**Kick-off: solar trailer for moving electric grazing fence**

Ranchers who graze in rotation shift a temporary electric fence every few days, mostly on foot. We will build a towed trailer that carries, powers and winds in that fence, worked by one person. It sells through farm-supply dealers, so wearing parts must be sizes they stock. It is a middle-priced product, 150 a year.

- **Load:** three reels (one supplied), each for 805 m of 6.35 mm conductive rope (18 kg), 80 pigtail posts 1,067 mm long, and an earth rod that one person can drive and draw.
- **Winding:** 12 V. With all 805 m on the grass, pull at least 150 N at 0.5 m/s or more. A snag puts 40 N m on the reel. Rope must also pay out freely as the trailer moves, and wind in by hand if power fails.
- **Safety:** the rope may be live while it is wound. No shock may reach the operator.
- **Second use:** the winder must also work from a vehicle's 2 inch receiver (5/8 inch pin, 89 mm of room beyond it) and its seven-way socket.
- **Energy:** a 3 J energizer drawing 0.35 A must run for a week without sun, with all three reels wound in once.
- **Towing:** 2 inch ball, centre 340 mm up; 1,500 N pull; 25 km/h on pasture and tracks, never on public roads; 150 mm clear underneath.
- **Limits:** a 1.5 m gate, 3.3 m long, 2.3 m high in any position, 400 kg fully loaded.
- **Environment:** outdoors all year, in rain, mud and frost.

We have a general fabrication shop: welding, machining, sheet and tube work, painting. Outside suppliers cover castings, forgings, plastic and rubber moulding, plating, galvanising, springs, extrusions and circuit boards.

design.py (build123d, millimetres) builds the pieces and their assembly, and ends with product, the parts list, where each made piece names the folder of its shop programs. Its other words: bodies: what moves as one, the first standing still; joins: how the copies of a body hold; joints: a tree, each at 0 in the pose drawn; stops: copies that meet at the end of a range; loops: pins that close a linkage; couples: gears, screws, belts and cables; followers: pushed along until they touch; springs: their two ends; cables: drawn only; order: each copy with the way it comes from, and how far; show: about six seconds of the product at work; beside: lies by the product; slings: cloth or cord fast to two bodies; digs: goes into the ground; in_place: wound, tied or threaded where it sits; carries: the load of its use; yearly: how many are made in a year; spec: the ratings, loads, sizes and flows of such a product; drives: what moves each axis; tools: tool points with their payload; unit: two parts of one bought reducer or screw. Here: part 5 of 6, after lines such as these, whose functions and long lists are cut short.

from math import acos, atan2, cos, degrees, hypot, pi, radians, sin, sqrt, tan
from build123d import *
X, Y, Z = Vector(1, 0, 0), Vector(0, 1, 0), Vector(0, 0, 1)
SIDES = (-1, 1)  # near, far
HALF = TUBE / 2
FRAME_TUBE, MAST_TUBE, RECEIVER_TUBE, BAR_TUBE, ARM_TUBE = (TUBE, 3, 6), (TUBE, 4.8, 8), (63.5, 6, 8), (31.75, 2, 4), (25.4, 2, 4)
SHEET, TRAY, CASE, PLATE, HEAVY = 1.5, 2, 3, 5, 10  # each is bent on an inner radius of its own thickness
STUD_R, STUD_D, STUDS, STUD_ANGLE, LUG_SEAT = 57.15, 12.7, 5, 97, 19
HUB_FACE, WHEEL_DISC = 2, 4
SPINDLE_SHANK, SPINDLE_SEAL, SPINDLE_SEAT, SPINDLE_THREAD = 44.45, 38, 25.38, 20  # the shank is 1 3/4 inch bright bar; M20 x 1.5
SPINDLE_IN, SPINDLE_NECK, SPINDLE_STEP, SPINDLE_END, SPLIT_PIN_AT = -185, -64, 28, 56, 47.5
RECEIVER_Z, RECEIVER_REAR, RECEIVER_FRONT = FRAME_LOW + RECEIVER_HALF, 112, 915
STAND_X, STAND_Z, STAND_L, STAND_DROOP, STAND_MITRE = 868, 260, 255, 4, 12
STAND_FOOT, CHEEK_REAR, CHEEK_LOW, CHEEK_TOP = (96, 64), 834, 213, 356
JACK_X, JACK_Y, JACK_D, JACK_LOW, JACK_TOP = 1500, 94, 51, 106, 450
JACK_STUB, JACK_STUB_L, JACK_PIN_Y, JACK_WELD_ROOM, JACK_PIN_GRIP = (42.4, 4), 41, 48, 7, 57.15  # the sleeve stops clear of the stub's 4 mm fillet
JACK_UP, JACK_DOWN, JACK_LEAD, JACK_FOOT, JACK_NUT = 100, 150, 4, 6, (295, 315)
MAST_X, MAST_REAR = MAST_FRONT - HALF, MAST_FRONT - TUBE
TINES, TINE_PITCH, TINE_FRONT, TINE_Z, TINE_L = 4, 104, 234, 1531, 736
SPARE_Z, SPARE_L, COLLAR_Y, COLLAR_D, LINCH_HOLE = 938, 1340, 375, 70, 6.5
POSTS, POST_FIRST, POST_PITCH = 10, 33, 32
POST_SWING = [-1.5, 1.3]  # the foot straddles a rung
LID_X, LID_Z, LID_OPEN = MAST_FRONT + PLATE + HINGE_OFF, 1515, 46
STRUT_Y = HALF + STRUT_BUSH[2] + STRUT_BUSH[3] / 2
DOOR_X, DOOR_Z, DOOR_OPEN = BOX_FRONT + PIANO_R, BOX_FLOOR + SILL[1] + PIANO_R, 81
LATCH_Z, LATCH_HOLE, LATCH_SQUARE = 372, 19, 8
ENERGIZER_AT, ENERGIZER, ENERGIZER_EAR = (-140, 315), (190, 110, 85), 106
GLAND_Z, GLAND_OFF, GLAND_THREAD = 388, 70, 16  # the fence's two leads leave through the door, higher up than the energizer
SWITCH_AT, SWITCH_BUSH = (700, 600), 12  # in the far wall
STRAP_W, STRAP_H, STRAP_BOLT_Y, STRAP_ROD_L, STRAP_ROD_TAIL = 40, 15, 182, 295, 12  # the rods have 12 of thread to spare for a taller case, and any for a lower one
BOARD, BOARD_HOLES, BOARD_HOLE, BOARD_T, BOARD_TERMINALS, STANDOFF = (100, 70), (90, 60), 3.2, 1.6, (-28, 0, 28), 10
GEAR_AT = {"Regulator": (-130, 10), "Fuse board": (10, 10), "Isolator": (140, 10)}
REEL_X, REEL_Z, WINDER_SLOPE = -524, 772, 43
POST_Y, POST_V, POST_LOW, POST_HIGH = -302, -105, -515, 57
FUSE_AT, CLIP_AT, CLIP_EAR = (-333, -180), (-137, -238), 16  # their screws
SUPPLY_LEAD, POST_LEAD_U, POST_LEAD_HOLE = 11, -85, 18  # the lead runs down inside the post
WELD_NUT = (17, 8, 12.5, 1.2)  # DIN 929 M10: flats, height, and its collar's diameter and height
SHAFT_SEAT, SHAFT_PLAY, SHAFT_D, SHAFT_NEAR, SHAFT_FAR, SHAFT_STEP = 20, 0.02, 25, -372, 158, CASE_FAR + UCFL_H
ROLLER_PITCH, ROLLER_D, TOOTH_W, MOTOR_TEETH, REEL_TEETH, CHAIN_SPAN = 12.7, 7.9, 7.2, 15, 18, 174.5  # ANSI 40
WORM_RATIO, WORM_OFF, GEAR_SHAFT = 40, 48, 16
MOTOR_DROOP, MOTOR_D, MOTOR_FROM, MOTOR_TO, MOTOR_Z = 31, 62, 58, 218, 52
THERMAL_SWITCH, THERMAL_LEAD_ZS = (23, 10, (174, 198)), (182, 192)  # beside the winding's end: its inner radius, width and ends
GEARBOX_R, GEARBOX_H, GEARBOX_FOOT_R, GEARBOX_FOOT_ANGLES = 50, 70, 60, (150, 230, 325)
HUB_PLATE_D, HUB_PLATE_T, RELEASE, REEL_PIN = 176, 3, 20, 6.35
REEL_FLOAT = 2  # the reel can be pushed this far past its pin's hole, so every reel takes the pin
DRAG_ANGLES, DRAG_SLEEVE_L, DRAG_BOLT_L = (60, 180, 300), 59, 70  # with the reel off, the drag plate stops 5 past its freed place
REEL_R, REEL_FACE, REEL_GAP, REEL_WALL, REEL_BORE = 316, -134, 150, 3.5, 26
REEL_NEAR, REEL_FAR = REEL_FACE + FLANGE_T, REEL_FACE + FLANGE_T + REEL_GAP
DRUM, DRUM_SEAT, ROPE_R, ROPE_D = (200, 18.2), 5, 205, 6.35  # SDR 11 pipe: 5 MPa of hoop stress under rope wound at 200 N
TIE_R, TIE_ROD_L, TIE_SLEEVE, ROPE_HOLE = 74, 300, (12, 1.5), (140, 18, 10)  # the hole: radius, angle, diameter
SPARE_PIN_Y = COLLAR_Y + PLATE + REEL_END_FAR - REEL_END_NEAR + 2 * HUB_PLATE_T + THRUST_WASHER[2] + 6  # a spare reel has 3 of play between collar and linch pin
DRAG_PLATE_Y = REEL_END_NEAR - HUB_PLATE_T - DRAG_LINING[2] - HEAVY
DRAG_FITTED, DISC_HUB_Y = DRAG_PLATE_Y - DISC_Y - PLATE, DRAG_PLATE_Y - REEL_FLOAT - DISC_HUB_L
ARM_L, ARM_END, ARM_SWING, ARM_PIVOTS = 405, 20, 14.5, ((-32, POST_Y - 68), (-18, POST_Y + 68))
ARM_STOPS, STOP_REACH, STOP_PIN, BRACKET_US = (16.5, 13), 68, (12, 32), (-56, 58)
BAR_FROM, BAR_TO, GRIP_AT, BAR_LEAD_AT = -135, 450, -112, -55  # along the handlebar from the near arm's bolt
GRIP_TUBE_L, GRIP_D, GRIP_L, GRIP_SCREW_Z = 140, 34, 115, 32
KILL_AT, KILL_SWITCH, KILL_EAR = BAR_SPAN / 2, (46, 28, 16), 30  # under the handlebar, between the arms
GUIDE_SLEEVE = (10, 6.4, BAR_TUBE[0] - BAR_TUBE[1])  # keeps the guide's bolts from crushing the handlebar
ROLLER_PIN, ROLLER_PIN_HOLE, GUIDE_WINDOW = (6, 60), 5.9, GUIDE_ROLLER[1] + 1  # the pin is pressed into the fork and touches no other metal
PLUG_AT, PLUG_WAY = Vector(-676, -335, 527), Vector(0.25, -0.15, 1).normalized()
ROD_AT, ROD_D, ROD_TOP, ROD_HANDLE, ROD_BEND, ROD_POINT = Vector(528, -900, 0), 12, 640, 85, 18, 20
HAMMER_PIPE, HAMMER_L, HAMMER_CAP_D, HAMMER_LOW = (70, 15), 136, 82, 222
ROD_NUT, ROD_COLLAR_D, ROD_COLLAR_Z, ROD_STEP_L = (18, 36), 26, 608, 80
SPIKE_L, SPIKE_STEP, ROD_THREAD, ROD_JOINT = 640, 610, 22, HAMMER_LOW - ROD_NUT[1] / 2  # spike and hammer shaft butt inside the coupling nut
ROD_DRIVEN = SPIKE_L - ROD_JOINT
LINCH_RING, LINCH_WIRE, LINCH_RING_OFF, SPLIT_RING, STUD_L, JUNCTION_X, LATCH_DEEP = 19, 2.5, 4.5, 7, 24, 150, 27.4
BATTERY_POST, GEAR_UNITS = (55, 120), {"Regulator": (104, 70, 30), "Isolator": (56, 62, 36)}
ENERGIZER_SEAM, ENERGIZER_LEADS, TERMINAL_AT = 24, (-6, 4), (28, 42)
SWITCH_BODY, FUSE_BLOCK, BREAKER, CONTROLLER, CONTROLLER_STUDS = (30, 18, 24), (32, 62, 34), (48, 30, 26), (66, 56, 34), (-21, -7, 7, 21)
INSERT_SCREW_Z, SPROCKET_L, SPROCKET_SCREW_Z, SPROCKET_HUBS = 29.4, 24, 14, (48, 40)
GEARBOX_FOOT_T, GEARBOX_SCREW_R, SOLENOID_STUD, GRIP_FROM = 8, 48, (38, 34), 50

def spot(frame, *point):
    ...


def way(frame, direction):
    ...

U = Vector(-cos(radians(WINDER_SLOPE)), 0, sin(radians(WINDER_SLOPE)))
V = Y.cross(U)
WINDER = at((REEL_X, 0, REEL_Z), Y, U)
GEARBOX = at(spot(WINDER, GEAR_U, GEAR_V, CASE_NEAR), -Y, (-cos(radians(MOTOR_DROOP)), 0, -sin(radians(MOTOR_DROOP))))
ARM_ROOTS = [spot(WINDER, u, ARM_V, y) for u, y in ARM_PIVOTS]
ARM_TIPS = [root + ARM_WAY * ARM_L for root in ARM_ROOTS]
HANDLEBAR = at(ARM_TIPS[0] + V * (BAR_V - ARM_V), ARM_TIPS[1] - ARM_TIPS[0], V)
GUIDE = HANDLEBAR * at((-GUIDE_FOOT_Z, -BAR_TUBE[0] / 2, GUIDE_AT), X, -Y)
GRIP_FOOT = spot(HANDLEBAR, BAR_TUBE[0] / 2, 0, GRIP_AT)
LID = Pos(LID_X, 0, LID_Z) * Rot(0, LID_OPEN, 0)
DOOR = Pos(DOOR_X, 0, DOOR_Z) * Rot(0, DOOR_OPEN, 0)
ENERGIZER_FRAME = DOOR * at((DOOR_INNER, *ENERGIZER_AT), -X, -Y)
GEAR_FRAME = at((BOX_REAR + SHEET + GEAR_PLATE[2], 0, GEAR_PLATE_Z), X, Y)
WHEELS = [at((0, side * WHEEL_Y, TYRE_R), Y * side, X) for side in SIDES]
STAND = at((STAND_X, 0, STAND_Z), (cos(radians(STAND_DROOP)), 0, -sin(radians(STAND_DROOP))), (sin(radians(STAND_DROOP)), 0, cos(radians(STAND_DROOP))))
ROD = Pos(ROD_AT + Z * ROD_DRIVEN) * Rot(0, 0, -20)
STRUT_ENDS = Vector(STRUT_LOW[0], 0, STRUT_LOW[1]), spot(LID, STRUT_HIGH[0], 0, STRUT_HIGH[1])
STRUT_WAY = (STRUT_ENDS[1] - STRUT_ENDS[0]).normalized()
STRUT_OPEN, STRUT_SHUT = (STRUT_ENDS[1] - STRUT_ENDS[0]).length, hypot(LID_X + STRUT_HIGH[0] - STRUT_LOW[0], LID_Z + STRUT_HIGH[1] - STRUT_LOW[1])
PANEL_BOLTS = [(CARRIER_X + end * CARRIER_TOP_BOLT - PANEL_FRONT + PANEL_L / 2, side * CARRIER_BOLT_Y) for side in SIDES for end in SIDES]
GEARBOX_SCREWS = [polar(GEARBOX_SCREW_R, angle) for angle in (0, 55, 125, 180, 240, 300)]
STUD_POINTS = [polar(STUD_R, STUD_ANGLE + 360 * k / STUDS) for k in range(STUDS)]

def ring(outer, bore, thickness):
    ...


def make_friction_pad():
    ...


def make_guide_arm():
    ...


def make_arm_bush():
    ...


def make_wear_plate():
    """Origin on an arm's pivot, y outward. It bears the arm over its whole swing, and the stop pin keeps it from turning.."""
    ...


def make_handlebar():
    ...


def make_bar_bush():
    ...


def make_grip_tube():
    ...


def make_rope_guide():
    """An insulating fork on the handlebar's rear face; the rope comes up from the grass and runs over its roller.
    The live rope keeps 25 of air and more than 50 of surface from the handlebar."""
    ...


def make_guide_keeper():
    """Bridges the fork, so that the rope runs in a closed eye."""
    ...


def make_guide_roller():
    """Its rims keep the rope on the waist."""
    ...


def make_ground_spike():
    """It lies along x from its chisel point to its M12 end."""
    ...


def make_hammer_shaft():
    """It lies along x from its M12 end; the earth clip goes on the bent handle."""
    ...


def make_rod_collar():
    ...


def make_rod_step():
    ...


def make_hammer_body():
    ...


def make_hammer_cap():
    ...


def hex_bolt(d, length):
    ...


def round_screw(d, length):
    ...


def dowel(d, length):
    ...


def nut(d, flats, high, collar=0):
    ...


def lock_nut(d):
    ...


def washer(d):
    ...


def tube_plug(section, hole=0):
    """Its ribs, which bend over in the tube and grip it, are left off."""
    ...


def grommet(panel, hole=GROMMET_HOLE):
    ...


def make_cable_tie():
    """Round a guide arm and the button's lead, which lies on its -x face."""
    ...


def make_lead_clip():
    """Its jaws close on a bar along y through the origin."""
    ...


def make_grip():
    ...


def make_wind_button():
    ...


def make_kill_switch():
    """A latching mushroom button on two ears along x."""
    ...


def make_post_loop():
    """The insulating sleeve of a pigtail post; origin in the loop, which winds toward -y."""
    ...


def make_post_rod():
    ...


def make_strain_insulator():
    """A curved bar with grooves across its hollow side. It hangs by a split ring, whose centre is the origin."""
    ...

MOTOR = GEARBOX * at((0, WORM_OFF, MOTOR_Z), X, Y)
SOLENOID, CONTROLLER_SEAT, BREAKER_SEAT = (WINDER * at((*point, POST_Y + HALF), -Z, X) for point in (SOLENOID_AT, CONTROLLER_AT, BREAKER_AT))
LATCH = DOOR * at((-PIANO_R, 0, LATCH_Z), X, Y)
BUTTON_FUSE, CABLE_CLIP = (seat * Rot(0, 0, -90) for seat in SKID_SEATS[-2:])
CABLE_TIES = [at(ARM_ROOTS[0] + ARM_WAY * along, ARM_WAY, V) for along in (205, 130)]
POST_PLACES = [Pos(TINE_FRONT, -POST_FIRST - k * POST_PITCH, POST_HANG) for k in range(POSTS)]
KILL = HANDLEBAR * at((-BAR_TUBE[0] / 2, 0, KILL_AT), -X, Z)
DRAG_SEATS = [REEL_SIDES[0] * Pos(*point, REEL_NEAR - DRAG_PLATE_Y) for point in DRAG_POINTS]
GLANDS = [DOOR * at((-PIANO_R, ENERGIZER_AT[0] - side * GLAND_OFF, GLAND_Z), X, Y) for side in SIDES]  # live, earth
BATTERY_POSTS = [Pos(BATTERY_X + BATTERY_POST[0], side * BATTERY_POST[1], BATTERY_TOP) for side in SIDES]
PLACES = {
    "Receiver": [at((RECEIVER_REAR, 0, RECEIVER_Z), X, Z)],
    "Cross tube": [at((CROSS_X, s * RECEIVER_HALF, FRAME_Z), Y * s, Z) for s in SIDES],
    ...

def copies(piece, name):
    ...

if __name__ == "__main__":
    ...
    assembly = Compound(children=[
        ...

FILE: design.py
        *copies(make_guide_arm(), "Guide arm"),  # Guide arm
        *copies(make_arm_bush(), "Arm bush"),  # Arm bush
        *copies(make_cable_tie(), "Cable tie"),  # Cable tie
        *copies(make_wear_plate(), "Wear plate"),  # Wear plate
        *copies(tube_plug(ARM_TUBE), "Arm plug"),  # Arm plug
        *copies(make_friction_pad(), "Friction pad"),  # Friction pad
        *copies(washer(10), "Nylon washer"),  # Nylon washer
        *copies(washer(10), "Pivot washer"),  # Pivot washer
        *copies(hex_bolt(10, 60), "Root bolt"),  # Root bolt
        *copies(hex_bolt(10, 80), "Tip bolt"),  # Tip bolt
        *copies(lock_nut(10), "Pivot nut"),  # Pivot nut
        *copies(make_handlebar(), "Handlebar"),  # Handlebar
        *copies(make_bar_bush(), "Bar bush"),  # Bar bush
        *copies(tube_plug(BAR_TUBE), "Bar plug"),  # Bar plug
        *copies(grommet(BAR_TUBE[1]), "Bar grommet"),  # Bar grommet
        *copies(make_grip_tube(), "Grip tube"),  # Grip tube
        *copies(make_grip(), "Grip"),  # Grip
        *copies(make_wind_button(), "Wind button"),  # Wind button
        *copies(round_screw(4, 6), "Grip screw"),  # Grip screw
        *copies(make_kill_switch(), "Kill switch"),  # Kill switch
        *copies(round_screw(4, 8), "Kill screw"),  # Kill screw
        *copies(make_rope_guide(), "Rope guide"),  # Rope guide
        *copies(make_guide_keeper(), "Guide keeper"),  # Guide keeper
        *copies(ring(*GUIDE_SLEEVE), "Guide sleeve"),  # Guide sleeve
        *copies(washer(6), "Guide washer"),  # Guide washer
        *copies(hex_bolt(6, 50), "Guide bolt"),  # Guide bolt
        *copies(make_guide_roller(), "Guide roller"),  # Guide roller
        *copies(dowel(*ROLLER_PIN), "Roller pin"),  # Roller pin
        *copies(round_screw(6, 30), "Keeper screw"),  # Keeper screw
        *copies(make_post_loop(), "Post loop"),  # Post loop
        *copies(make_post_rod(), "Post rod"),  # Post rod
        *copies(make_strain_insulator(), "Strain insulator"),  # Strain insulator
        *copies(make_ground_spike(), "Ground spike"),  # Ground spike
        *copies(make_hammer_shaft(), "Hammer shaft"),  # Hammer shaft
        *copies(nut(ROD_D, *ROD_NUT), "Rod nut"),  # Rod nut
        *copies(make_rod_collar(), "Rod collar"),  # Rod collar
        *copies(make_rod_step(), "Rod step"),  # Rod step
        *copies(make_hammer_body(), "Hammer body"),  # Hammer body
        *copies(make_hammer_cap(), "Hammer cap"),  # Hammer cap
        *copies(make_lead_clip(), "Lead clip"),  # Lead clip
    ])


# ---------------------------------------------------------------- the product

S235, S355, CHROMOLY, DC01 = "mild steel S235", "structural steel S355", "alloy steel 42CrMo4", "steel DC01"
STAINLESS, BRASS, ACETAL, HDPE, FR4 = "stainless steel 304", "brass C360", "acetal (POM)", "HDPE", "FR4"
GREY, BLACK, ZINC, GALVANISED, BLACK_ZINC = "#b4b8bb paint", "#1b1b1c paint", "zinc steel", "zinc steel", "blackened steel"
BLACK_PLASTIC, WHITE_PLASTIC = "#1b1b1c plastic", "#f2f2ee plastic"
WHEEL, TAPER_BEARING = "trailer wheel 5.30-12 on a white spoked rim", "taper roller bearing L44643 / L44610"
COUPLER_UNIT, JACK_UNIT = "2 inch ball coupler with over-centre latch", "top-wind trailer jack 900 kg with self-locking lead screw"
PIANO_HINGE, LID_HINGE, LATCH_UNIT = "continuous hinge 680 mm", "bolt-on hinge 50 mm", "quarter-turn T-handle latch with detent"
PANEL_UNIT, ENERGIZER_UNIT = "solar panel 12 V 50 W", "fence energizer 12 V 4 W, 3 J, with live-fence indicator"
GAS_STRUT, FLANGE_BEARING = "damped gas spring 300 N, 45 mm stroke", "flange bearing UCFL204, sealed"
GEARMOTOR = "worm gearbox motor 12 V 300 W, 3000 rpm, 40:1, self-locking, with 110 C thermal switch"
SWITCH_GRIP, POST_UNIT, LINCH_UNIT = "hand grip with hold-to-run push button 12 V 5 A", "pigtail step-in post 1067 mm", "linch pin clip 6 mm"

# The motor through the worm (45 %, so it locks itself) and the chain (97 %): 200 N on the rope at the bare drum, 0.65 to 1.3 m/s
MOTOR_WATTS, MOTOR_RPM = 300, 3000
REEL_RATIO = WORM_RATIO * REEL_TEETH / MOTOR_TEETH
REEL_TORQUE, REEL_SPEED = round(MOTOR_WATTS / (MOTOR_RPM * pi / 30) * REEL_RATIO * 0.45 * 0.97, 1), MOTOR_RPM * 6 / REEL_RATIO
STAND_UP = degrees(atan2(STAND_FOOT[0] / 2, STAND_L) - (pi / 2 - acos((RECEIVER_Z - HALF - STAND_Z) / hypot(STAND_FOOT[0] / 2, STAND_L)))) - STAND_DROOP
GUIDE_RANGE = [ARM_SWING - ARM_STOPS[0], ARM_SWING + ARM_STOPS[1]]
HAMMER_LIFT = ROD_COLLAR_Z - HAMMER_LOW - HAMMER_L - 2 * HEAVY


def made(folder, material, finish, **more):
    return {"folder": folder, "material": material, "finish": finish, **more}


def bought(name, finish, material, grams, **more):
    return {"bought": name, "finish": finish, "material": material, "grams": grams, **more}


def thread(male, d, pitch, start, end):
    return {"male": male, "d": d, "pitch": pitch, "from": list(start), "to": list(end)}


def xyz(vector):
    return [round(v, 4) for v in Vector(vector)]


def each(*names):
    """Every copy of the pieces named; a name with its number stands for that copy alone."""
    return [copy for name in names for copy in ([f"{name}-{k + 1}" for k in range(len(PLACES[name]))] if name in PLACES else [name])]


def some(name, *numbers):
    return [f"{name}-{k}" for k in numbers]


def place_of(copy):
    name, _, number = copy.rpartition("-")
    return PLACES[name][int(number) - 1]


def joined(kind, parts, hosts):
    """Each part to the one host, or to the host of its share of them."""
    parts, hosts = each(*parts.split(", ")), each(*hosts.split(", "))
    return [[part, hosts[k * len(hosts) // len(parts)], kind] for k, part in enumerate(parts)]


def put(names, direction=None, travel=100):
    step = {"put": [c for name in names.split(", ") for c in ([name] if name[0] == "@" else each(name))]}
    return [step if direction is None else {**step, "from": xyz(direction), "travel": travel}]


def put_by(names, *moves):
    return [{**put(names)[0], "path": [xyz(move) for move in moves]}]


def drive_in(names, travel, sense=1, then=None):
    """Each copy along its own axis; those that point the same way share a step. then: a further move, out of a tight place."""
    ways = {}
    for copy in each(*names.split(", ")):
        ways.setdefault(tuple(xyz(way(place_of(copy), Z * sense))), []).append(copy)
    return [step for w, group in ways.items() for step in (put_by(", ".join(group), Vector(w) * travel, then) if then else put(", ".join(group), w, travel))]


def both_sides(name, travel, first=1):
    return [step for k, side in enumerate(SIDES) for step in put(f"{name}-{first + k}", Y * side, travel)]


def group(name, *steps):
    return [{"group": name, "steps": [step for part in steps for step in part]}]


def hinge(name, on, moves, point, axis, **more):
    return {"name": name, "type": "hinge", "on": on, "moves": moves, "at": xyz(point), "axis": xyz(axis), **more}


def slide(name, on, moves, point, axis, **more):
    return {**hinge(name, on, moves, point, axis, **more), "type": "slide"}


def lead(d, colour, *stops):
    """stops: (point, direction), with the body first if it isn't the frame."""
    return {"d": d, "finish": f"{colour} rubber", "through": [[stop[0] if len(stop) == 3 else "frame", xyz(stop[-2]), xyz(Vector(stop[-1]).normalized())] for stop in stops]}


def seen(frame, point, direction, body="frame"):
    return body, spot(frame, *point), way(frame, direction)


def gear_port(unit, x, direction, top=False):
    """A terminal in the lower (or upper) edge of a unit on the gear plate."""
    half, high = (BOARD[1] / 2 - 3, STANDOFF + 7) if unit == "Fuse board" else (GEAR_UNITS[unit][1] / 2, 14)
    return seen(GEAR_FRAME, (GEAR_AT[unit][0] + x, GEAR_AT[unit][1] + (half if top else -half), high), (0, direction, 0))


def battery_minus(direction):
    return spot(BATTERY_POSTS[0], 0, 0, 12) + Vector(direction).normalized() * 10, direction


def fused(x):
    """An outlet in the end of the battery's fuse block."""
    return seen(BATTERY_POSTS[1], (x, FUSE_BLOCK[0] / 2 - FUSE_BLOCK[1], 20), -Y)


def in_energizer(point, direction):
    return seen(ENERGIZER_FRAME, point, direction, "door")


def through_gland(k):
    """From the side of the energizer's live (0) or earth (1) terminal, out through the door."""
    side = SIDES[k]
    return [in_energizer((side * (TERMINAL_AT[0] + 7), ENERGIZER[1] / 2 + 3.5, TERMINAL_AT[1]), X * side), *(seen(GLANDS[k], (0, 0, z), Z, "door") for z in (-10, 24))]


def in_clip(y):
    return seen(CABLE_CLIP, (CLIP_EAR, y, SUPPLY_LEAD / 2 + 2.1), Y)


def controller_stud(k, sense):
    return seen(CONTROLLER_SEAT, (9 - CONTROLLER[0] / 2, CONTROLLER_STUDS[k], CONTROLLER[2] + 8), Z * sense)


def breaker_stud(end, direction):
    return seen(BREAKER_SEAT, (end * BREAKER[0] / 3, 0, BREAKER[2] + 6), direction)


def to_thermal_switch(k):
    return [seen(MOTOR, (MOTOR_D / 2 + out, 0, THERMAL_LEAD_ZS[k]), -X) for out in (8, -3)]

def from_button(off):
    """One core of the twin lead from the grip's button, through the handlebar and out of its grommet."""
    return [*(("handlebar", GRIP_FOOT + X * off + Z * z, -Z) for z in (GRIP_FROM + GRIP_L - 20, 12)),
            seen(HANDLEBAR, (2, off, (GRIP_AT + BAR_LEAD_AT) / 2), Z, "handlebar"), seen(HANDLEBAR, (-BAR_TUBE[0] / 2 - 3, off, BAR_LEAD_AT), -X, "handlebar")]


def down_arm(off):
    """Its slack loop under the handlebar, and its way down the near arm and round the pivot bracket."""
    return [seen(CABLE_TIES[0], (-62, off - 10, 120), (0.2, 0, -1), "near arm"), *(seen(tie, (-ARM_TUBE[0] / 2 - 2.6, off, z), -Z, "near arm") for tie in CABLE_TIES for z in (20, -15)),
            seen(WINDER, (60, -168, POST_Y - 85 + off), (-1, -0.2, 0.3)), seen(WINDER, (-120, -172, POST_Y - 30 + off), -X), seen(SOLENOID, (30, -8 - off, 68), -X)]


def kill_port(x, sense):
    return seen(KILL, (x, KILL_SWITCH[1] / 2, KILL_SWITCH[2] / 2), Y * sense, "handlebar")


def wheel_steps(k):
    out, inner, outer = Y * SIDES[k - 1], 2 * k - 1, 2 * k
    return (group(f"hub {k}", put(f"Hub-{k}"), put(f"Bearing cup-{inner}, Bearing cone-{inner}", -out, 40), put(f"Grease seal-{k}", -out, 20),
                  put(f"Bearing cup-{outer}, Bearing cone-{outer}", out, 40))
            + put(f"@hub {k}", out, 130) + put(f"Spindle washer-{k}", out, 40) + put(f"Castle nut-{k}", out, 40) + drive_in(f"Split pin-{k}", 80)
            + put(f"Grease cap-{k}", out, 40) + put(f"Cap plug-{k}", out, 15) + put(f"Wheel rim-{k}, Tyre-{k}, Tyre valve-{k}", out, 170)
            + put(", ".join(some("Lug nut", *range(5 * k - 4, 5 * k + 1))), out, 100))


def post_step(k):
    """The loop slides off the tine's end while the foot is still inside the rack, and the foot then lifts over the bar."""
    return put_by(f"Post loop-{k}, Post rod-{k}", -Y * (TINE_L / 2 + 7 + place_of(f"Post loop-{k}").position.Y), Z * 45, -Y * 150)


LID_UP, DOOR_UP, DOOR_OUT = way(LID, Z), way(DOOR, -X), way(DOOR, Z)
SUPPLY_STUD = seen(SOLENOID, (0, SOLENOID_STUD[0], SOLENOID_STUD[1]), -Y)

product = {
    "name": "Solar electric-fence trailer",
    "yearly": 150,
    "pieces": {
        "Receiver": made("receiver", S355, GREY),
        "Cross tube": made("cross_tube", S355, GREY),
        "Diagonal": made("diagonal", S355, GREY),
        "Side rail": made("side_rail", S355, GREY),
        "Stub tube": made("stub_tube", S355, GREY),
        "Stub plate": made("stub_plate", S355, GREY),
        "Spindle": made("spindle", S355, GREY, threads=[thread(True, SPINDLE_THREAD, 1.5, (0, 0, SPINDLE_END), (0, 0, SPINDLE_STEP + 4))]),
        "Tie loop": made("tie_loop", S355, GREY),
        "Box pad": made("box_pad", S235, GREY),
        "Stand cheek": made("stand_cheek", S235, GREY),
        "Mast": made("mast", S355, GREY),
        "Foot gusset": made("foot_gusset", S235, GREY),
        "Mast bush": made("mast_bush", S235, GREY),
        "Rod sleeve": made("rod_sleeve", S235, GREY),
        "Lifting ring": made("lifting_ring", S355, GREY),
        "Head plate": made("head_plate", S235, GREY),
        "Top spine": made("top_spine", S235, GREY),
        "Low spine": made("low_spine", S235, GREY),
        "Tine": made("tine", S355, GREY),
        "Rung": made("rung", S235, GREY),
        "Rack bar": made("rack_bar", S235, GREY),
        "Spare bar": made("spare_bar", S355, GREY),
        "Spare sleeve": made("spare_sleeve", S355, GREY),
        "Spare collar": made("spare_collar", S235, GREY),
        "Spare gusset": made("spare_gusset", S235, GREY),
        "Rod hook": made("rod_hook", S235, GREY),
        "Tube plug": bought("ribbed plug for 2 inch square tube", BLACK_PLASTIC, "HDPE", 12),
        "Spare plug": bought("rubber plug for 25 mm round tube", "#a9adb0 rubber", "rubber EPDM", 3),
        "Mast cap": bought("ribbed plug with cable hole for 2 x 3/16 inch square tube", BLACK_PLASTIC, "HDPE", 12),
        "Mast grommet": bought("grommet 8 x 14 for 5 mm sheet", "black rubber", "rubber EPDM", 1),
        "Hub": bought("trailer idler hub, 5 on 4.5 inch", "#4a4038 paint", "cast iron", 2200, threads=[thread(True, STUD_D, 1.27, (*p, HUB_FACE + STUD_L), (*p, HUB_FACE + 2)) for p in STUD_POINTS]),
        "Bearing cone": bought(TAPER_BEARING, "steel", "steel", 80),
        "Bearing cup": bought(TAPER_BEARING, "steel", "steel", 40),
        "Grease seal": bought("double-lip grease seal 38 x 50.3 x 6.4, NBR", "black rubber", "rubber NBR", 15),
        "Spindle washer": {"bought": "ISO7089 M20"},
        "Castle nut": bought("castle nut M20 x 1.5", ZINC, "steel", 55, threads=[thread(False, SPINDLE_THREAD, 1.5, (0, 0, 0), (0, 0, 12))]),
        "Split pin": bought("split pin ISO 1234, 4 x 36, a soft wire clip", ZINC, "steel", 4),
        "Grease cap": bought("grease cap for 1.98 inch hub", ZINC, "steel", 100),
        "Cap plug": bought("rubber plug for grease cap", "black rubber", "rubber NBR", 5),
        "Wheel rim": bought(WHEEL, "#eef1f4 paint", "steel", 4800),
        "Tyre": bought(WHEEL, "#2b2b2c rubber", "rubber", 4900),
        "Tyre valve": bought(WHEEL, "black rubber", "rubber", 10),
        "Lug nut": bought("wheel nut 1/2-20", ZINC, "steel", 26, threads=[thread(False, STUD_D, 1.27, (0, 0, -3), (0, 0, 14))]),
        "Wheel chock": bought("rubber wheel chock 150 x 100 x 100", "black rubber", "rubber", 1000),
        "Stand leg": made("stand_leg", S355, GREY),
        "Stand bush": made("stand_bush", S235, GREY),
        "Stand foot": made("stand_foot", S235, GREY),
        "Stand spacer": made("friction_pad", ACETAL, WHITE_PLASTIC),
        "Stand bolt": {"bought": "ISO4017 M10x90"},
        "Stand nut": {"bought": "ISO7040 M10"},
        "Stand pin": bought("bent detent pin 10 x 85", ZINC, "steel", 90),
        "Drawbar": made("drawbar", S355, BLACK),
        "Coupler bush": made("coupler_bush", S235, BLACK),
        "Chain plate": made("chain_plate", S235, BLACK),
        "Jack stub": made("jack_stub", S235, BLACK),
        "Winder pin": bought("hitch pin 5/8 x 2.5 inch", ZINC, "steel", 140),
        "Drawbar pin": bought("hitch pin 5/8 x 3 inch", ZINC, "steel", 155),
        "Jack pin": bought("detent pin 5/8 x 2.25 inch", ZINC, "steel", 130),
        "Hairpin clip": bought("hairpin clip 3 mm", ZINC, "spring steel", 8, flexible=True),
        "Linch pin": bought(LINCH_UNIT, ZINC, "steel", 13),
        "Linch ring": bought(LINCH_UNIT, ZINC, "spring steel", 6, flexible=True),
        "Coupler": bought(COUPLER_UNIT, ZINC, "steel", 1500),
        "Coupler lever": bought(COUPLER_UNIT, ZINC, "steel", 180),
        "Coupler bolt": {"bought": "ISO4017 M12x80"},
        "Coupler nut": {"bought": "ISO7040 M12"},
        "Near chain": bought("safety chain 1/4 inch x 450 with hook", ZINC, "steel", 420),
        "Far chain": bought("safety chain 1/4 inch x 510 with hook", ZINC, "steel", 400),
        "Chain washer": bought("heavy washer DIN 7349 M10", ZINC, "steel", 12),
        "Chain bolt": {"bought": "ISO4017 M10x45"},
        "Chain nut": {"bought": "ISO7040 M10"},
        "Jack tube": bought(JACK_UNIT, ZINC, "steel", 1600),
        "Jack leg": bought(JACK_UNIT, ZINC, "steel", 1400),
        "Jack screw": bought(JACK_UNIT, ZINC, "steel", 780),
        "Jack knob": bought(JACK_UNIT, BLACK_PLASTIC, "PP", 45),
        "Box floor": made("box_floor", DC01, BLACK),
        "Box shell": made("box_shell", DC01, BLACK),
        "Box top": made("box_top", DC01, BLACK),
        "Door sill": made("door_sill", S235, BLACK),
        "Door jamb": made("door_jamb", DC01, BLACK),
        "Door seal": bought("self-adhesive soft foam strip 12 x 8, EPDM", "black rubber", "foam", 28),
        "Stay tab": made("stay_tab", S235, BLACK),
        "Battery tray": made("battery_tray", DC01, BLACK),
        "Gear plate": made("gear_plate", DC01, BLACK),
        "Crank holder": made("crank_holder", DC01, BLACK),
        "Box washer": {"bought": "ISO7089 M8"},
        "Box bolt": {"bought": "ISO4017 M8x12"},
        "Battery": bought("sealed deep-cycle lead-acid battery 12 V 150 Ah", "#1d2440 plastic", "PP", 44000),
        "Battery strap": made("battery_strap", DC01, BLACK),
        "Fuse block": bought("battery post clamp with covered fuses, 12 V, 50 A and 15 A", "#b3241c plastic", "PA6-GF30 V0", 120),
        "Strap pad": bought("self-adhesive rubber pad 30 x 25 x 3, EPDM", "black rubber", "rubber EPDM", 3),
        "Strap bolt": {"bought": f"ROD M6x{STRAP_ROD_L}"},
        "Strap washer": {"bought": "ISO7089 M6"},
        "Strap nut": {"bought": "ISO7040 M6"},
        "Floor nut": {"bought": "ISO4032 M6"},
        "Regulator": bought("solar charge regulator 12 V 10 A", "#24406e plastic", "ABS V0", 150),
        "Fuse board": made("fuse_board", FR4, "green"),
        "Isolator": bought("two-pole battery isolator switch 12 V 100 A", "#b3241c plastic", "PA6-GF30 V0", 190),
        "Gear screw": {"bought": "ISO7045 M4x8"},
        "Gear nut": {"bought": "CLINCH M4"},
        "Board post": {"bought": "STANDOFF M3x12"},
        "Board screw": {"bought": "ISO7045 M3x6"},
        "Winder socket": bought("seven-way trailer socket 12 V 40 A with sprung flap and gasket", BLACK_PLASTIC, "PA6-GF30 V0", 110),
        "Socket screw": {"bought": "ISO7380 M5x16", "finish": ZINC},
        "Socket nut": {"bought": "ISO7040 M5"},
        "Fence switch": bought("sealed toggle switch 12 V 10 A with panel seal, IP67", BLACK_PLASTIC, "PA6 V0", 30, threads=[thread(True, SWITCH_BUSH, 1, (0, 0, 9), (0, 0, -SHEET))]),
        "Switch nut": {"bought": "ISO4035 M12x1"},
        "Box grommet": bought("grommet 8 x 14 for 1.5 mm sheet", "black rubber", "rubber EPDM", 1),
        "Crank arm": made("crank_arm", S235, GREY),
        "Crank handle": bought("revolving handle M8", BLACK_PLASTIC, "PA6", 70, threads=[thread(True, 8, 1.25, (0, 0, -16), (0, 0, 0))]),
        "Handle nut": {"bought": "ISO7040 M8"},
        "Door": made("door", S235, BLACK),
        "Sill leaf": bought(PIANO_HINGE, "stainless steel", "stainless steel 304", 290),
        "Door leaf": bought(PIANO_HINGE, "stainless steel", "stainless steel 304", 230),
        "Sill screw": {"bought": "ISO7380 M5x10", "finish": ZINC},
        "Door screw": {"bought": "ISO7380 M5x12", "finish": ZINC},
        "Door nut": {"bought": "ISO7040 M5"},
        "Door stay": bought("wire rope stay 2.4 mm with eyes", "stainless steel", "stainless steel cord", 14),
        "Stay screw": {"bought": "ISO7380 M5x16", "finish": ZINC},
        "Stay nut": {"bought": "ISO7040 M5"},
        "Lead gland": bought("nylon cable gland M16 x 1.5 for 4 to 6 mm cable, IP68", BLACK_PLASTIC, "PA6", 7, threads=[thread(True, GLAND_THREAD, 1.5, (0, 0, -8), (0, 0, 0))]),
        "Gland nut": bought("nylon lock nut M16 x 1.5", BLACK_PLASTIC, "PA6", 2, threads=[thread(False, GLAND_THREAD, 1.5, (0, 0, 0), (0, 0, 5))]),
        "Latch body": bought(LATCH_UNIT, ZINC, "zinc", 40, threads=[thread(True, LATCH_HOLE, 1, (0, 0, -LATCH_DEEP), (0, 0, 0))]),
        "Latch handle": bought(LATCH_UNIT, BLACK, "zinc", 85, threads=[thread(False, 5, 0.8, (0, 0, -LATCH_DEEP - 0.2 - CASE), (0, 0, 9 - LATCH_DEEP))]),
        "Latch nut": bought("panel nut M19 x 1", ZINC, "steel", 8, threads=[thread(False, LATCH_HOLE, 1, (0, 0, 0), (0, 0, 4))]),
        "Latch cam": made("latch_cam", S235, ZINC),
        "Cam screw": {"bought": "ISO7380 M5x10", "finish": ZINC},
        "Energizer base": bought(ENERGIZER_UNIT, "#2a2725 plastic", "ABS V0", 110),
        "Energizer cover": bought(ENERGIZER_UNIT, "#2a2725 plastic", "ABS V0", 160),
        "Pulse transformer": bought(ENERGIZER_UNIT, BLACK_PLASTIC, "plastic", 750),
        "Pulse capacitor": bought(ENERGIZER_UNIT, "#1e8ad6 plastic", "plastic", 110),
        "Charging board": bought(ENERGIZER_UNIT, "#1c7a45 plastic", "FR4", 70),
        "Output board": bought(ENERGIZER_UNIT, "#1c7a45 plastic", "FR4", 30),
        "Earth terminal": bought(ENERGIZER_UNIT, BLACK_PLASTIC, "PA6", 10),
        "Live terminal": bought(ENERGIZER_UNIT, "#c0281e plastic", "PA6", 10),
        "Lid": made("lid", S235, GREY),
        "Strut bracket": made("strut_bracket", S235, GREY),
        "Lid rib": made("lid_rib", S235, GREY),
        "Hinge doubler": made("hinge_doubler", S235, GREY),
        "Lid pin": bought("bent detent pin 10 x 25", ZINC, "steel", 55),
        "Hinge foot": bought(LID_HINGE, ZINC, "steel", 70),
        "Hinge leaf": bought(LID_HINGE, ZINC, "steel", 42),
        "Hinge bolt": {"bought": "ISO4017 M6x16"},
        "Hinge nut": {"bought": "ISO7040 M6"},
        "Panel carrier": made("panel_carrier", DC01, GREY),
        "Carrier nut": {"bought": "CLINCH M6"},
        "Carrier bolt": {"bought": "ISO4017 M6x12"},
        "Panel bolt": {"bought": "ISO4017 M6x12"},
        "Panel frame": bought(PANEL_UNIT, "#e4e6e8 paint", "aluminium 6063-T6", 1180, threads=[thread(False, 6, 1, (*p, 0), (*p, 12)) for p in PANEL_BOLTS]),
        "Panel seal": bought(PANEL_UNIT, "white rubber", "silicone", 50),
        "Panel laminate": bought(PANEL_UNIT, "#e9edf2 plastic", "glass", 3300),
        "Panel cells": bought(PANEL_UNIT, "#66788f plastic", "glass", 200),
        "Junction box": bought(PANEL_UNIT, BLACK_PLASTIC, "PC V0", 90),
        "Lid grommet": bought("grommet 8 x 14 for 5 mm sheet", "black rubber", "rubber EPDM", 1),
        "Strut tube": bought(GAS_STRUT, BLACK, "steel", 110),
        "Strut rod": bought(GAS_STRUT, BLACK, "steel", 70),
        "Strut bush": made("strut_bush", BRASS, "brass"),
        "Strut washer": {"bought": "ISO7089 M8"},
        "Mast bolt": {"bought": "ISO4017 M8x100"},
        "Strut bolt": {"bought": "ISO4017 M8x35"},
        "Strut nut": {"bought": "ISO7040 M8"},
        "Winder shank": made("winder_shank", S355, GREY),
        "Offset tube": made("offset_tube", S355, GREY),
        "Post gusset": made("post_gusset", S235, GREY),
        "Winder post": made("winder_post", S355, GREY),
        "Post cap": bought("ribbed plug with cable hole for 2 inch square tube", BLACK_PLASTIC, "HDPE", 12),
        "Post grommet": bought("grommet 12 x 18 for 3 mm sheet", "black rubber", "rubber EPDM", 2),
        "Near plate": made("near_plate", S235, GREY),
        "Far plate": made("far_plate", S235, GREY),
        "Skid": made("skid", S235, GREY),
        "Pivot bracket": made("pivot_bracket", S235, GREY),
        "Stop pin": made("stop_pin", S355, GREY),
        "Case cover": made("case_cover", DC01, GREY),
        "Cover screw": {"bought": "ISO7380 M5x8", "finish": ZINC},
        "Cover nut": {"bought": "CLINCH M5"},
        "Bearing housing": bought(FLANGE_BEARING, "#55564e paint", "cast iron", 370),
        "Bearing insert": bought(FLANGE_BEARING, "steel", "steel", 110, threads=[thread(False, 6, 1, (14.8, 0, INSERT_SCREW_Z), (SHAFT_SEAT / 2, 0, INSERT_SCREW_Z))]),
        "Bearing washer": {"bought": "ISO7089 M10"},
        "Bearing bolt": {"bought": "ISO4017 M10x25"},
        "Bearing nut": bought("hexagon weld nut DIN 929 M10", GREY, "steel", 10, threads=[thread(False, 10, 1.5, (0, 0, -WELD_NUT[3]), (0, 0, WELD_NUT[1]))]),
        "Insert screw": {"bought": "ISO4026 M6x6"},
        "Reel shaft": made("reel_shaft", CHROMOLY, ZINC),
        "Parallel key": bought("parallel key DIN 6885 A 6 x 6 x 22", "steel", "steel", 6),
        "Reel sprocket": bought("sprocket 40B18, bore 20, keyed", "blackened steel", "steel", 390, threads=[thread(False, 6, 1, (SPROCKET_HUBS[0] / 2, 0, SPROCKET_SCREW_Z), (SHAFT_SEAT / 2, 0, SPROCKET_SCREW_Z))]),
        "Motor sprocket": bought("sprocket 40B15, bore 16, keyed", "blackened steel", "steel", 275, threads=[thread(False, 6, 1, (SPROCKET_HUBS[1] / 2, 0, SPROCKET_SCREW_Z), (GEAR_SHAFT / 2, 0, SPROCKET_SCREW_Z))]),
        "Sprocket screw": {"bought": "ISO4026 M6x12"},
        "Roller chain": bought("roller chain ANSI 40, 44 links", "blackened steel", "steel", 340),
        "Gearbox housing": bought(GEARMOTOR, BLACK, "aluminium A380", 780, threads=[thread(False, 4, 0.7, (*p, GEARBOX_H), (*p, GEARBOX_H - 10)) for p in GEARBOX_SCREWS]),
        "Gearbox cover": bought(GEARMOTOR, BLACK, "aluminium A380", 130),
        "Gearbox screw": {"bought": "ISO7045 M4x10"},
        "Worm wheel": bought(GEARMOTOR, "bronze", "phosphor bronze", 620),
        "Motor can": bought(GEARMOTOR, BLACK, "steel", 1150),
        "Armature": bought(GEARMOTOR, "copper", "steel", 1150),
        "Thermal switch": bought(GEARMOTOR, WHITE_PLASTIC, "PBT-GF30 V0", 3),
        "Motor bolt": {"bought": "ISO4017 M6x20"},
        "Motor nut": {"bought": "CLINCH M6"},
        "Nut plate": made("nut_plate", S235, ZINC),
        "Solenoid": bought("sealed solenoid contactor 12 V 80 A with coil diode", ZINC, "steel", 380),
        "Controller": bought("sealed reversing motor controller 12 V with stall cut-out: motor current 32 A, or 64 A for 10 s; supply current 40 A, or by a toggle 24 A and 28 A for 10 s", "aluminium", "aluminium A380", 210),
        "Breaker": bought("sealed thermal circuit breaker 12 V 40 A", BLACK_PLASTIC, "PBT-GF30 V0", 60),
        "Button fuse": bought("splash-proof holder with blade fuse 5 A", BLACK_PLASTIC, "PA6 V0", 15),
        "Cable clip": bought("rubber-lined P-clip 11 mm", ZINC, "steel", 7),
        "Skid screw": {"bought": "ISO7380 M5x12", "finish": ZINC},
        "Skid nut": {"bought": "ISO7040 M5"},
        "Vehicle plug": bought("seven-way trailer plug 12 V 40 A with shrouded contacts and cable grip", BLACK_PLASTIC, "PA6", 130),
        "Disc hub": made("disc_hub", S235, GREY),
        "Drive disc": made("drive_disc", S235, GREY),
        "Drive pin": made("drive_pin", S355, GREY),
        "Disc bolt": {"bought": "ISO4017 M8x50"},
        "Disc nut": {"bought": "ISO7040 M8"},
        "Reel flange": made("reel_flange", HDPE, "#232325 plastic"),
        "Reel drum": made("reel_drum", HDPE, "#232325 plastic"),
        "Rope": bought("conductive fence rope 6.35 mm, 402 m", "#e8e8e4 plastic", "polyester", 9000),
        "Tie rod": {"bought": f"ROD M8x{TIE_ROD_L}"},
        "Tie sleeve": made("tie_sleeve", S235, ZINC),
        "Hub plate": made("hub_plate", S235, BLACK_ZINC),
        "Tie nut": {"bought": "ISO7040 M8"},
        "Drag spring": made("drag_spring", STAINLESS, "stainless steel"),
        "Drag sleeve": made("drag_sleeve", S235, ZINC),
        "Drag washer": {"bought": "ISO7089 M8"},
        "Drag bolt": {"bought": f"ISO4017 M8x{DRAG_BOLT_L}"},
        "Drag plate": made("drag_plate", S235, ZINC),
        "Drag lining": bought("moulded friction lining ring 128 x 112 x 3", "#4a4038 plastic", "phenolic laminate", 16),
        "Thrust washer": bought("thrust washer 26 x 50 x 2, graphited phenolic laminate", BLACK_PLASTIC, "phenolic laminate", 4),
        "Reel pin": bought("bent detent pin 1/4 x 1.25 inch", ZINC, "steel", 17),
        "Guide arm": made("guide_arm", S355, GREY),
        "Arm bush": made("arm_bush", S235, GREY),
        "Cable tie": bought("cable tie 4.8 x 150, weatherproof", "light grey plastic", "PA6", 1),
        "Wear plate": made("wear_plate", ACETAL, WHITE_PLASTIC),
        "Arm plug": bought("ribbed plug for 1 inch square tube", "#a9adb0 plastic", "HDPE", 3),
        "Friction pad": made("friction_pad", ACETAL, WHITE_PLASTIC),
        "Nylon washer": {"bought": "NYLON M10"},
        "Pivot washer": {"bought": "ISO7089 M10"},
        "Root bolt": {"bought": "ISO4017 M10x60"},
        "Tip bolt": {"bought": "ISO4017 M10x80"},
        "Pivot nut": {"bought": "ISO7040 M10"},
        "Handlebar": made("handlebar", S235, GREY),
        "Bar bush": made("bar_bush", S235, GREY),
        "Bar plug": bought("ribbed plug for 1.25 inch square tube", BLACK_PLASTIC, "HDPE", 5),
        "Bar grommet": bought("grommet 8 x 14 for 2 mm sheet", "black rubber", "rubber EPDM", 1),
        "Grip tube": made("grip_tube", S235, GREY),
        "Grip": bought(SWITCH_GRIP, "black rubber", "rubber", 75),
        "Wind button": bought(SWITCH_GRIP, "#77797b plastic", "PA6", 8),
        "Grip screw": {"bought": "ISO7045 M4x6"},
        "Kill switch": bought("sealed latching mushroom stop button 12 V 5 A", "#b3241c plastic", "PA6 V0", 35),
        "Kill screw": {"bought": "ISO7045 M4x8"},
        "Rope guide": made("rope_guide", ACETAL, WHITE_PLASTIC),
        "Guide keeper": made("guide_keeper", ACETAL, "#1f3470 plastic"),
        "Guide sleeve": bought("spacer sleeve 10 x 6.4 x 30", ZINC, "steel", 11),
        "Guide washer": {"bought": "ISO7089 M6"},
        "Guide bolt": {"bought": "ISO4017 M6x50"},
        "Guide roller": made("guide_roller", ACETAL, WHITE_PLASTIC),
        "Roller pin": {"bought": "ISO2338 6x60"},
        "Keeper screw": bought("nylon pan head screw M6 x 30", WHITE_PLASTIC, "PA6", 1, threads=[thread(True, 6, 1, (0, 0, -30), (0, 0, 0))]),
        "Post loop": bought(POST_UNIT, "#d9b455 plastic", "HDPE", 28),
        "Post rod": bought(POST_UNIT, "#f0f0ec paint", "spring steel", 345),
        "Strain insulator": bought("strain insulator with split ring", WHITE_PLASTIC, "PA6", 100),
        "Ground spike": made("ground_spike", S355, GALVANISED, threads=[thread(True, ROD_D, 1.75, (SPIKE_L, 0, 0), (SPIKE_L - ROD_THREAD, 0, 0))]),
        "Hammer shaft": made("hammer_shaft", S355, GALVANISED, threads=[thread(True, ROD_D, 1.75, (0, 0, 0), (ROD_THREAD, 0, 0))]),
        "Rod nut": bought("coupling nut DIN 6334 M12", ZINC, "steel", 50, threads=[thread(False, ROD_D, 1.75, (0, 0, 0), (0, 0, ROD_NUT[1]))]),
        "Rod collar": made("rod_collar", S235, GALVANISED),
        "Rod step": made("rod_step", S235, GALVANISED),
        "Hammer body": made("hammer_body", S235, GREY),
        "Hammer cap": made("hammer_cap", S235, GREY),
        "Lead clip": bought("spring clip for fence leads, 20 kV", "stainless steel", "stainless steel 304", 45),
    },
    "bodies": {
        "frame": each("Receiver"),  # with the drawbar and the winder, which pull out of the receiver once unpinned
        **{f"{side} wheel": [*(f"{name}-{k}" for name in ("Hub", "Grease seal", "Grease cap", "Cap plug", "Wheel rim", "Tyre", "Tyre valve")),
                             *some("Bearing cup", 2 * k - 1, 2 * k), *some("Lug nut", *range(5 * k - 4, 5 * k + 1))] for k, side in ((1, "near"), (2, "far"))},
        "reel": each("Reel shaft", "Parallel key", "Reel sprocket", "Sprocket screw-1", "Bearing insert", "Insert screw", "Disc hub", "Drive disc", "Drive pin-1", "Drive pin-2", "Disc bolt",
                     "Disc nut", "Drag spring", "Linch pin-3", "Linch ring-3"),
        "spool": each("Reel flange", "Reel drum", "Rope", "Tie rod", "Tie sleeve", "Hub plate", "Tie nut", "Thrust washer"),
        "drag plate": each("Drag plate", "Drag lining", "Drag sleeve", "Drag washer", "Drag bolt"),
        "reel pin": each("Reel pin"),
        "gear output": each("Worm wheel", "Motor sprocket", "Sprocket screw-2"),
        "armature": each("Armature"),
        "near arm": each("Guide arm-1", "Arm bush-1", "Arm bush-2", "Arm plug-1", "Arm plug-2", "Cable tie"),
        "far arm": each("Guide arm-2", "Arm bush-3", "Arm bush-4", "Arm plug-3", "Arm plug-4"),
        "handlebar": each("Handlebar", "Bar bush", "Bar plug", "Grip tube", "Grip", "Wind button", "Grip screw", "Kill switch", "Kill screw", "Bar grommet", "Rope guide", "Guide keeper", "Guide sleeve",
                          "Guide washer", "Guide bolt", "Roller pin", "Keeper screw", "Tip bolt", "Friction pad", *(f"{name}-{k}" for name in ("Nylon washer", "Pivot washer", "Pivot nut") for k in (3, 4))),
        "roller": each("Guide roller"),
        "lid": each("Lid", "Strut bracket", "Lid rib", "Hinge doubler", "Hinge leaf", *some("Hinge bolt", 5, 6, 7, 8), *some("Hinge nut", 5, 6, 7, 8), "Panel carrier", "Carrier nut", "Carrier bolt", "Panel bolt", "Panel frame",
                    "Panel seal", "Panel laminate", "Panel cells", "Junction box", "Lid grommet", *some("Strut bush", 3, 4), *some("Strut washer", 3, 4), "Strut bolt", *some("Strut nut", 2, 3)),
        **{f"{side} strut {part}": [f"Strut {part}-{k}"] for k, side in ((1, "near"), (2, "far")) for part in ("tube", "rod")},
        "door": each("Door", "Door leaf", "Door screw", "Door nut", *(f"{name}-{k}" for name in ("Stay tab", "Stay screw", "Stay nut") for k in (3, 4)), "Lead gland", "Gland nut", "Latch body", "Latch nut",
                     "Energizer base", "Energizer cover", "Pulse transformer", "Pulse capacitor", "Charging board", "Output board", "Earth terminal", "Live terminal"),
        "latch": each("Latch handle", "Latch cam", "Cam screw"),
        "jack": each("Jack tube"),
        "jack pin": each("Jack pin"),
        "jack crank": each("Jack screw", "Jack knob"),
        "jack leg": each("Jack leg"),
        "coupler lever": each("Coupler lever"),
        "stand": each("Stand leg", "Stand bush", "Stand foot"),
        "stand pin": each("Stand pin"),
        "lid pin": each("Lid pin"),
        "rod": each("Ground spike", "Hammer shaft", "Rod nut", "Rod collar", "Rod step", "Lead clip-1"),
        "hammer": each("Hammer body", "Hammer cap"),
        "plug": each("Vehicle plug"),
        "insulator": each("Strain insulator"),
        **{f"post {k}": [f"Post loop-{k}", f"Post rod-{k}"] for k in range(1, POSTS + 1)},
    },
    "joins": [  # MIG fillets, but the battery tray, the lid rib and the hinge doubler are spot welded
        *joined("weld", "Cross tube, Diagonal, Stand cheek, Mast, Tie loop-3", "Receiver"), *joined("weld", "Diagonal", "Side rail"), *joined("weld", "Cross tube", "Side rail"),
        *joined("weld", "Stub tube", "Side rail"), *joined("weld", "Stub plate", "Side rail"), *joined("weld", "Stub plate", "Stub tube"), *joined("weld", "Spindle", "Stub plate"), *joined("weld", "Spindle", "Stub tube"),
        *joined("weld", "Tie loop-1, Tie loop-2", "Side rail"), *joined("weld", "Box pad", "Diagonal"),
        *joined("weld", "Foot gusset", "Cross tube"), *joined("weld", "Low spine", "Receiver"),
        *joined("weld", "Foot gusset, Mast bush, Rod sleeve, Lifting ring, Head plate, Top spine, Low spine, Spare sleeve, Spare gusset", "Mast"), *joined("weld", "Tine", "Top spine"), *joined("weld", "Rung", "Low spine"),
        *joined("weld", "Rung", "Rack bar-1"), *joined("weld", "Rung", "Rack bar-2"), *joined("weld", "Spare collar", "Spare bar"),
        *joined("weld", "Spare collar", "Spare sleeve"), *joined("weld", "Spare gusset", "Spare sleeve"), *joined("weld", "Rod hook", "Spare sleeve-2"),
        *joined("weld", "Stand bush, Stand foot", "Stand leg"), *joined("weld", "Coupler bush, Chain plate, Jack stub", "Drawbar"),
        *joined("weld", "Box shell, Door sill, Battery tray, Crank holder", "Box floor"), *joined("weld", "Box top, Door jamb, Gear plate", "Box shell"), *joined("weld", "Box top, Box floor, Stay tab-1, Stay tab-2", "Door jamb"),
        *joined("weld", "Stay tab-3, Stay tab-4", "Door"), *joined("weld", "Bearing nut", "Near plate, Far plate"),
        *joined("weld", "Strut bracket, Lid rib, Hinge doubler", "Lid"), *joined("weld", "Winder shank, Post gusset", "Offset tube"), *joined("weld", "Post gusset, Near plate, Far plate, Skid, Pivot bracket", "Winder post"),
        *joined("weld", "Disc hub, Drive pin-1, Drive pin-2", "Drive disc"), *joined("weld", "Drive pin-3, Drive pin-4", "Crank arm"), *joined("weld", "Bar bush, Grip tube", "Handlebar"),
        *joined("weld", "Stop pin", "Pivot bracket"), *joined("weld", "Arm bush", "Guide arm"),
        *joined("weld", "Rod step", "Ground spike"), *joined("weld", "Rod collar", "Hammer shaft"), *joined("weld", "Hammer cap", "Hammer body"),
        *joined("press", "Tube plug", "Side rail, Stub tube, Winder post, Winder shank"), *joined("press", "Post cap", "Winder post"), *joined("press", "Mast cap", "Mast"), *joined("press", "Spare plug", "Spare bar"), *joined("press", "Arm plug", "Guide arm"),
        *joined("press", "Bar plug", "Handlebar"), *joined("press", "Grip", "Grip tube"), *joined("press", "Jack knob", "Jack screw"), *joined("press", "Roller pin", "Rope guide"),
        *joined("press", "Carrier nut", "Panel carrier"), *joined("press", "Gear nut, Board post", "Gear plate"), *joined("press", "Cover nut", "Far plate"), *joined("press", "Motor nut", "Nut plate"),
        *joined("press", "Bearing cup", "Hub"), *joined("press", "Grease seal", "Hub"), *joined("press", "Grease cap", "Hub"), *joined("press", "Cap plug", "Grease cap"),
        *joined("clamp", "Linch pin", "Spare bar, Spare bar, Reel shaft"),  # their rings snap round the bar and grip nothing
        *joined("clamp", "Split pin", "Spindle"),  # its legs are bent over the nut
        *joined("clamp", "Lead clip-1", "Hammer shaft"), *joined("clamp", "Fuse block", "Battery"), *joined("tie", "Cable tie", "Guide arm-1"),
        *joined("glue", "Door seal", "Door jamb"), *joined("glue", "Strap pad", "Battery strap"), *joined("glue", "Drag lining", "Drag plate"), *joined("glue", "Thrust washer", "Hub plate-2"), *joined("glue", "Panel seal, Junction box", "Panel laminate"), *joined("glue", "Panel seal", "Panel frame"),
        *joined("glue", "Panel cells", "Panel laminate"),  # they lie under its glass
        *joined("tie", "Door stay", "Stay screw-1, Stay screw-2"), *joined("tie", "Door stay", "Stay screw-3, Stay screw-4"),  # crimped eyes under the screws
        *joined("weld", "Reel flange", "Reel drum"),  # a hot-gas fillet of polyethylene, spark tested at 20 kV
        *joined("linked", "Rope", "Reel drum"), *joined("rests", "Crank arm", "Crank holder"),
    ],
    "joints": [
        hinge("reel", "frame", "reel", (REEL_X, POST_Y, REEL_Z), Y),
        slide("reel pin", "reel", "reel pin", place_of("Reel pin-1").position, U, range=[0, REEL_R + 40], loose=True),
        {**slide("spool", "reel", "spool", (REEL_X, REEL_NEAR, REEL_Z), Y, range={"slide": [-REEL_FLOAT, RELEASE]}, after={"spool.slide": RELEASE}), "type": "turn-slide"},
        slide("drag plate", "reel", "drag plate", (REEL_X, DRAG_PLATE_Y, REEL_Z), Y, range=[-REEL_FLOAT, RELEASE]),
        hinge("gear output", "frame", "gear output", GEARBOX.position, Y),
        hinge("armature", "frame", "armature", MOTOR.position, way(MOTOR, Z)),
        hinge("guide", "frame", "near arm", ARM_ROOTS[0], -V, range=GUIDE_RANGE, holds_by=["Wear plate-1", "Guide arm-1"]),
        hinge("far arm", "frame", "far arm", ARM_ROOTS[1], -V, holds_by=["Wear plate-2", "Guide arm-2"]),
        hinge("handlebar", "near arm", "handlebar", ARM_TIPS[0], -V, holds_by=["Friction pad-1", "Guide arm-1"]),
        hinge("roller", "handlebar", "roller", place_of("Guide roller-1").position, way(GUIDE, Y)),
        hinge("lid", "frame", "lid", LID.position, Y, range=[-LID_OPEN, 0], holds_by=["Strut tube-1", "Strut rod-1"]),  # open; shut, the lid pin holds it down against them
        *(hinge(f"{name} strut", "frame", f"{name} strut tube", STRUT_ENDS[0] + Y * side * STRUT_Y, Y) for name, side in (("near", -1), ("far", 1))),
        *(slide(f"{name} strut rod", f"{name} strut tube", f"{name} strut rod", STRUT_ENDS[1] + Y * side * STRUT_Y, STRUT_WAY, range=[STRUT_SHUT - STRUT_OPEN, 0]) for name, side in (("near", -1), ("far", 1))),
        hinge("door", "frame", "door", DOOR.position, Y, range=[-DOOR_OPEN, 0], holds_by="hand"),  # open it hangs on its stays, shut the latch holds it
        hinge("latch", "door", "latch", LATCH.position, way(LATCH, Z), range=[0, 90], after={"door": -DOOR_OPEN}, holds_by=["Latch body-1", "Latch handle-1"]),
        *(hinge(f"{name} wheel", "frame", f"{name} wheel", wheel.position, Y) for name, wheel in zip(("near", "far"), WHEELS)),
        slide("jack pin", "frame", "jack pin", place_of("Jack pin-1").position, Z, range=[0, 80], loose=True),
        hinge("jack", "frame", "jack", (JACK_X, JACK_PIN_Y, RECEIVER_Z), Y, after={"jack crank": JACK_UP * 360 / JACK_LEAD - 90}, holds_by=["Jack pin-1", "Jack tube-1"]),  # pinned at each quarter turn
        hinge("jack crank", "jack", "jack crank", (JACK_X, JACK_Y, JACK_TOP), Z, range=[-JACK_DOWN * 360 / JACK_LEAD, JACK_UP * 360 / JACK_LEAD], holds_by=["Jack tube-1", "Jack screw-1"]),
        slide("jack leg", "jack", "jack leg", (JACK_X, JACK_Y, JACK_LOW), Z, range=[-JACK_DOWN, JACK_UP]),
        hinge("coupler lever", "frame", "coupler lever", place_of("Coupler lever-1").position, Y, range=[-90, 0], holds_by=["Coupler-1", "Coupler lever-1"]),
        slide("stand pin", "frame", "stand pin", place_of("Stand pin-1").position, -Y, range=[0, 100], loose=True),
        hinge("stand", "frame", "stand", STAND.position, Y, range=[STAND_UP, 90 - STAND_DROOP], holds_by=["Stand pin-1", "Stand leg-1"]),
        slide("lid pin", "frame", "lid pin", place_of("Lid pin-1").position, -Y, range=[0, 30], loose=True),
        slide("rod", "frame", "rod", ROD_AT, -Z, range=[0, ROD_DRIVEN], loose=True),  # the hammer drives it in and draws it out
        slide("hammer", "rod", "hammer", spot(ROD, 0, 0, HAMMER_LOW), Z, range=[0, HAMMER_LIFT], holds_by="hand"),
        {**hinge("plug", "frame", "plug", PLUG_AT, PLUG_WAY, range=[-10, 10], slack=True), "type": "ball"},
        {**hinge("insulator", "frame", "insulator", (MAST_X, -SPARE_PIN_Y - LINCH_RING_OFF, SPARE_Z - LINCH_RING), Z, range=[-10, 10], slack=True), "type": "ball"},

        *(hinge(f"post {k}", "frame", f"post {k}", (TINE_FRONT, place.position.Y, TINE_Z), Y, range=POST_SWING, slack=True) for k, place in enumerate(POST_PLACES, 1)),  # they also slide off the tine
    ],
    "loops": [
        {"between": ["far arm", "handlebar"], "at": xyz(ARM_TIPS[1]), "axis": xyz(V)},
        *({"between": [f"{name} strut rod", "lid"], "at": xyz(STRUT_ENDS[1] + Y * side * STRUT_Y), "axis": xyz(Y)} for name, side in (("near", -1), ("far", 1))),
    ],
    "couples": [
        {"follows": "gear output", "drive": "reel", "between": ["Motor sprocket-1", "Reel sprocket-1"], "belt": "Roller chain-1"},
        {"follows": "armature", "drive": "gear output", "ratio": WORM_RATIO, "between": ["Armature-1", "Worm wheel-1"], "unit": True},
        {"follows": "jack leg", "drive": "jack crank", "ratio": JACK_LEAD / 360, "between": ["Jack leg-1", "Jack screw-1"], "unit": True},
    ],
    "stops": [
        {"joint": "lid", "at": 0, "between": ["Lid-1", "Head plate-1"]}, {"joint": "lid", "at": -LID_OPEN, "between": ["Lid-1", "Top spine-1"]},
        {"joint": "door", "at": -DOOR_OPEN, "between": ["Door-1", "Door seal-1"]},
        {"joint": "guide", "at": GUIDE_RANGE[0], "between": ["Guide arm-1", "Stop pin-1"]}, {"joint": "guide", "at": GUIDE_RANGE[1], "between": ["Guide arm-2", "Stop pin-2"]},
        {"joint": "stand", "at": 90 - STAND_DROOP, "between": ["Stand leg-1", "Receiver-1"]},
        {"joint": "hammer", "at": 0, "between": ["Hammer cap-1", "Rod nut-1"]}, {"joint": "hammer", "at": HAMMER_LIFT, "between": ["Hammer cap-2", "Rod collar-1"]},
    ],
    "springs": [{"copy": f"Drag spring-{k}", "from": ["reel", xyz(spot(seat, 0, 0, DRAG_FITTED))], "to": ["drag plate", xyz(seat.position)]} for k, seat in enumerate(DRAG_SEATS, 1)],
    "followers": [{"joint": "drag plate", "between": ["Drag lining-1", "Hub plate-1"], "toward": 1}],
    "slings": [[stay, "frame", "door"] for stay in each("Door stay")],
    "drives": [{"joint": "reel", "by": ["Motor can-1", "Armature-1"], "rated": REEL_TORQUE, "peak": 2 * REEL_TORQUE, "speed": REEL_SPEED}],
    "tools": [{"on": "Reel drum-1", "at": [REEL_X, (REEL_NEAR + REEL_FAR) / 2, REEL_Z + DRUM[0] / 2], "payload_kg": 18}],  # a full length of rope, where it runs onto the drum
    "beside": each("Ground spike", "Hammer shaft", "Rod nut", "Rod collar", "Rod step", "Hammer body", "Hammer cap", "Lead clip", "Wheel chock"),
    "digs": each("Ground spike"),
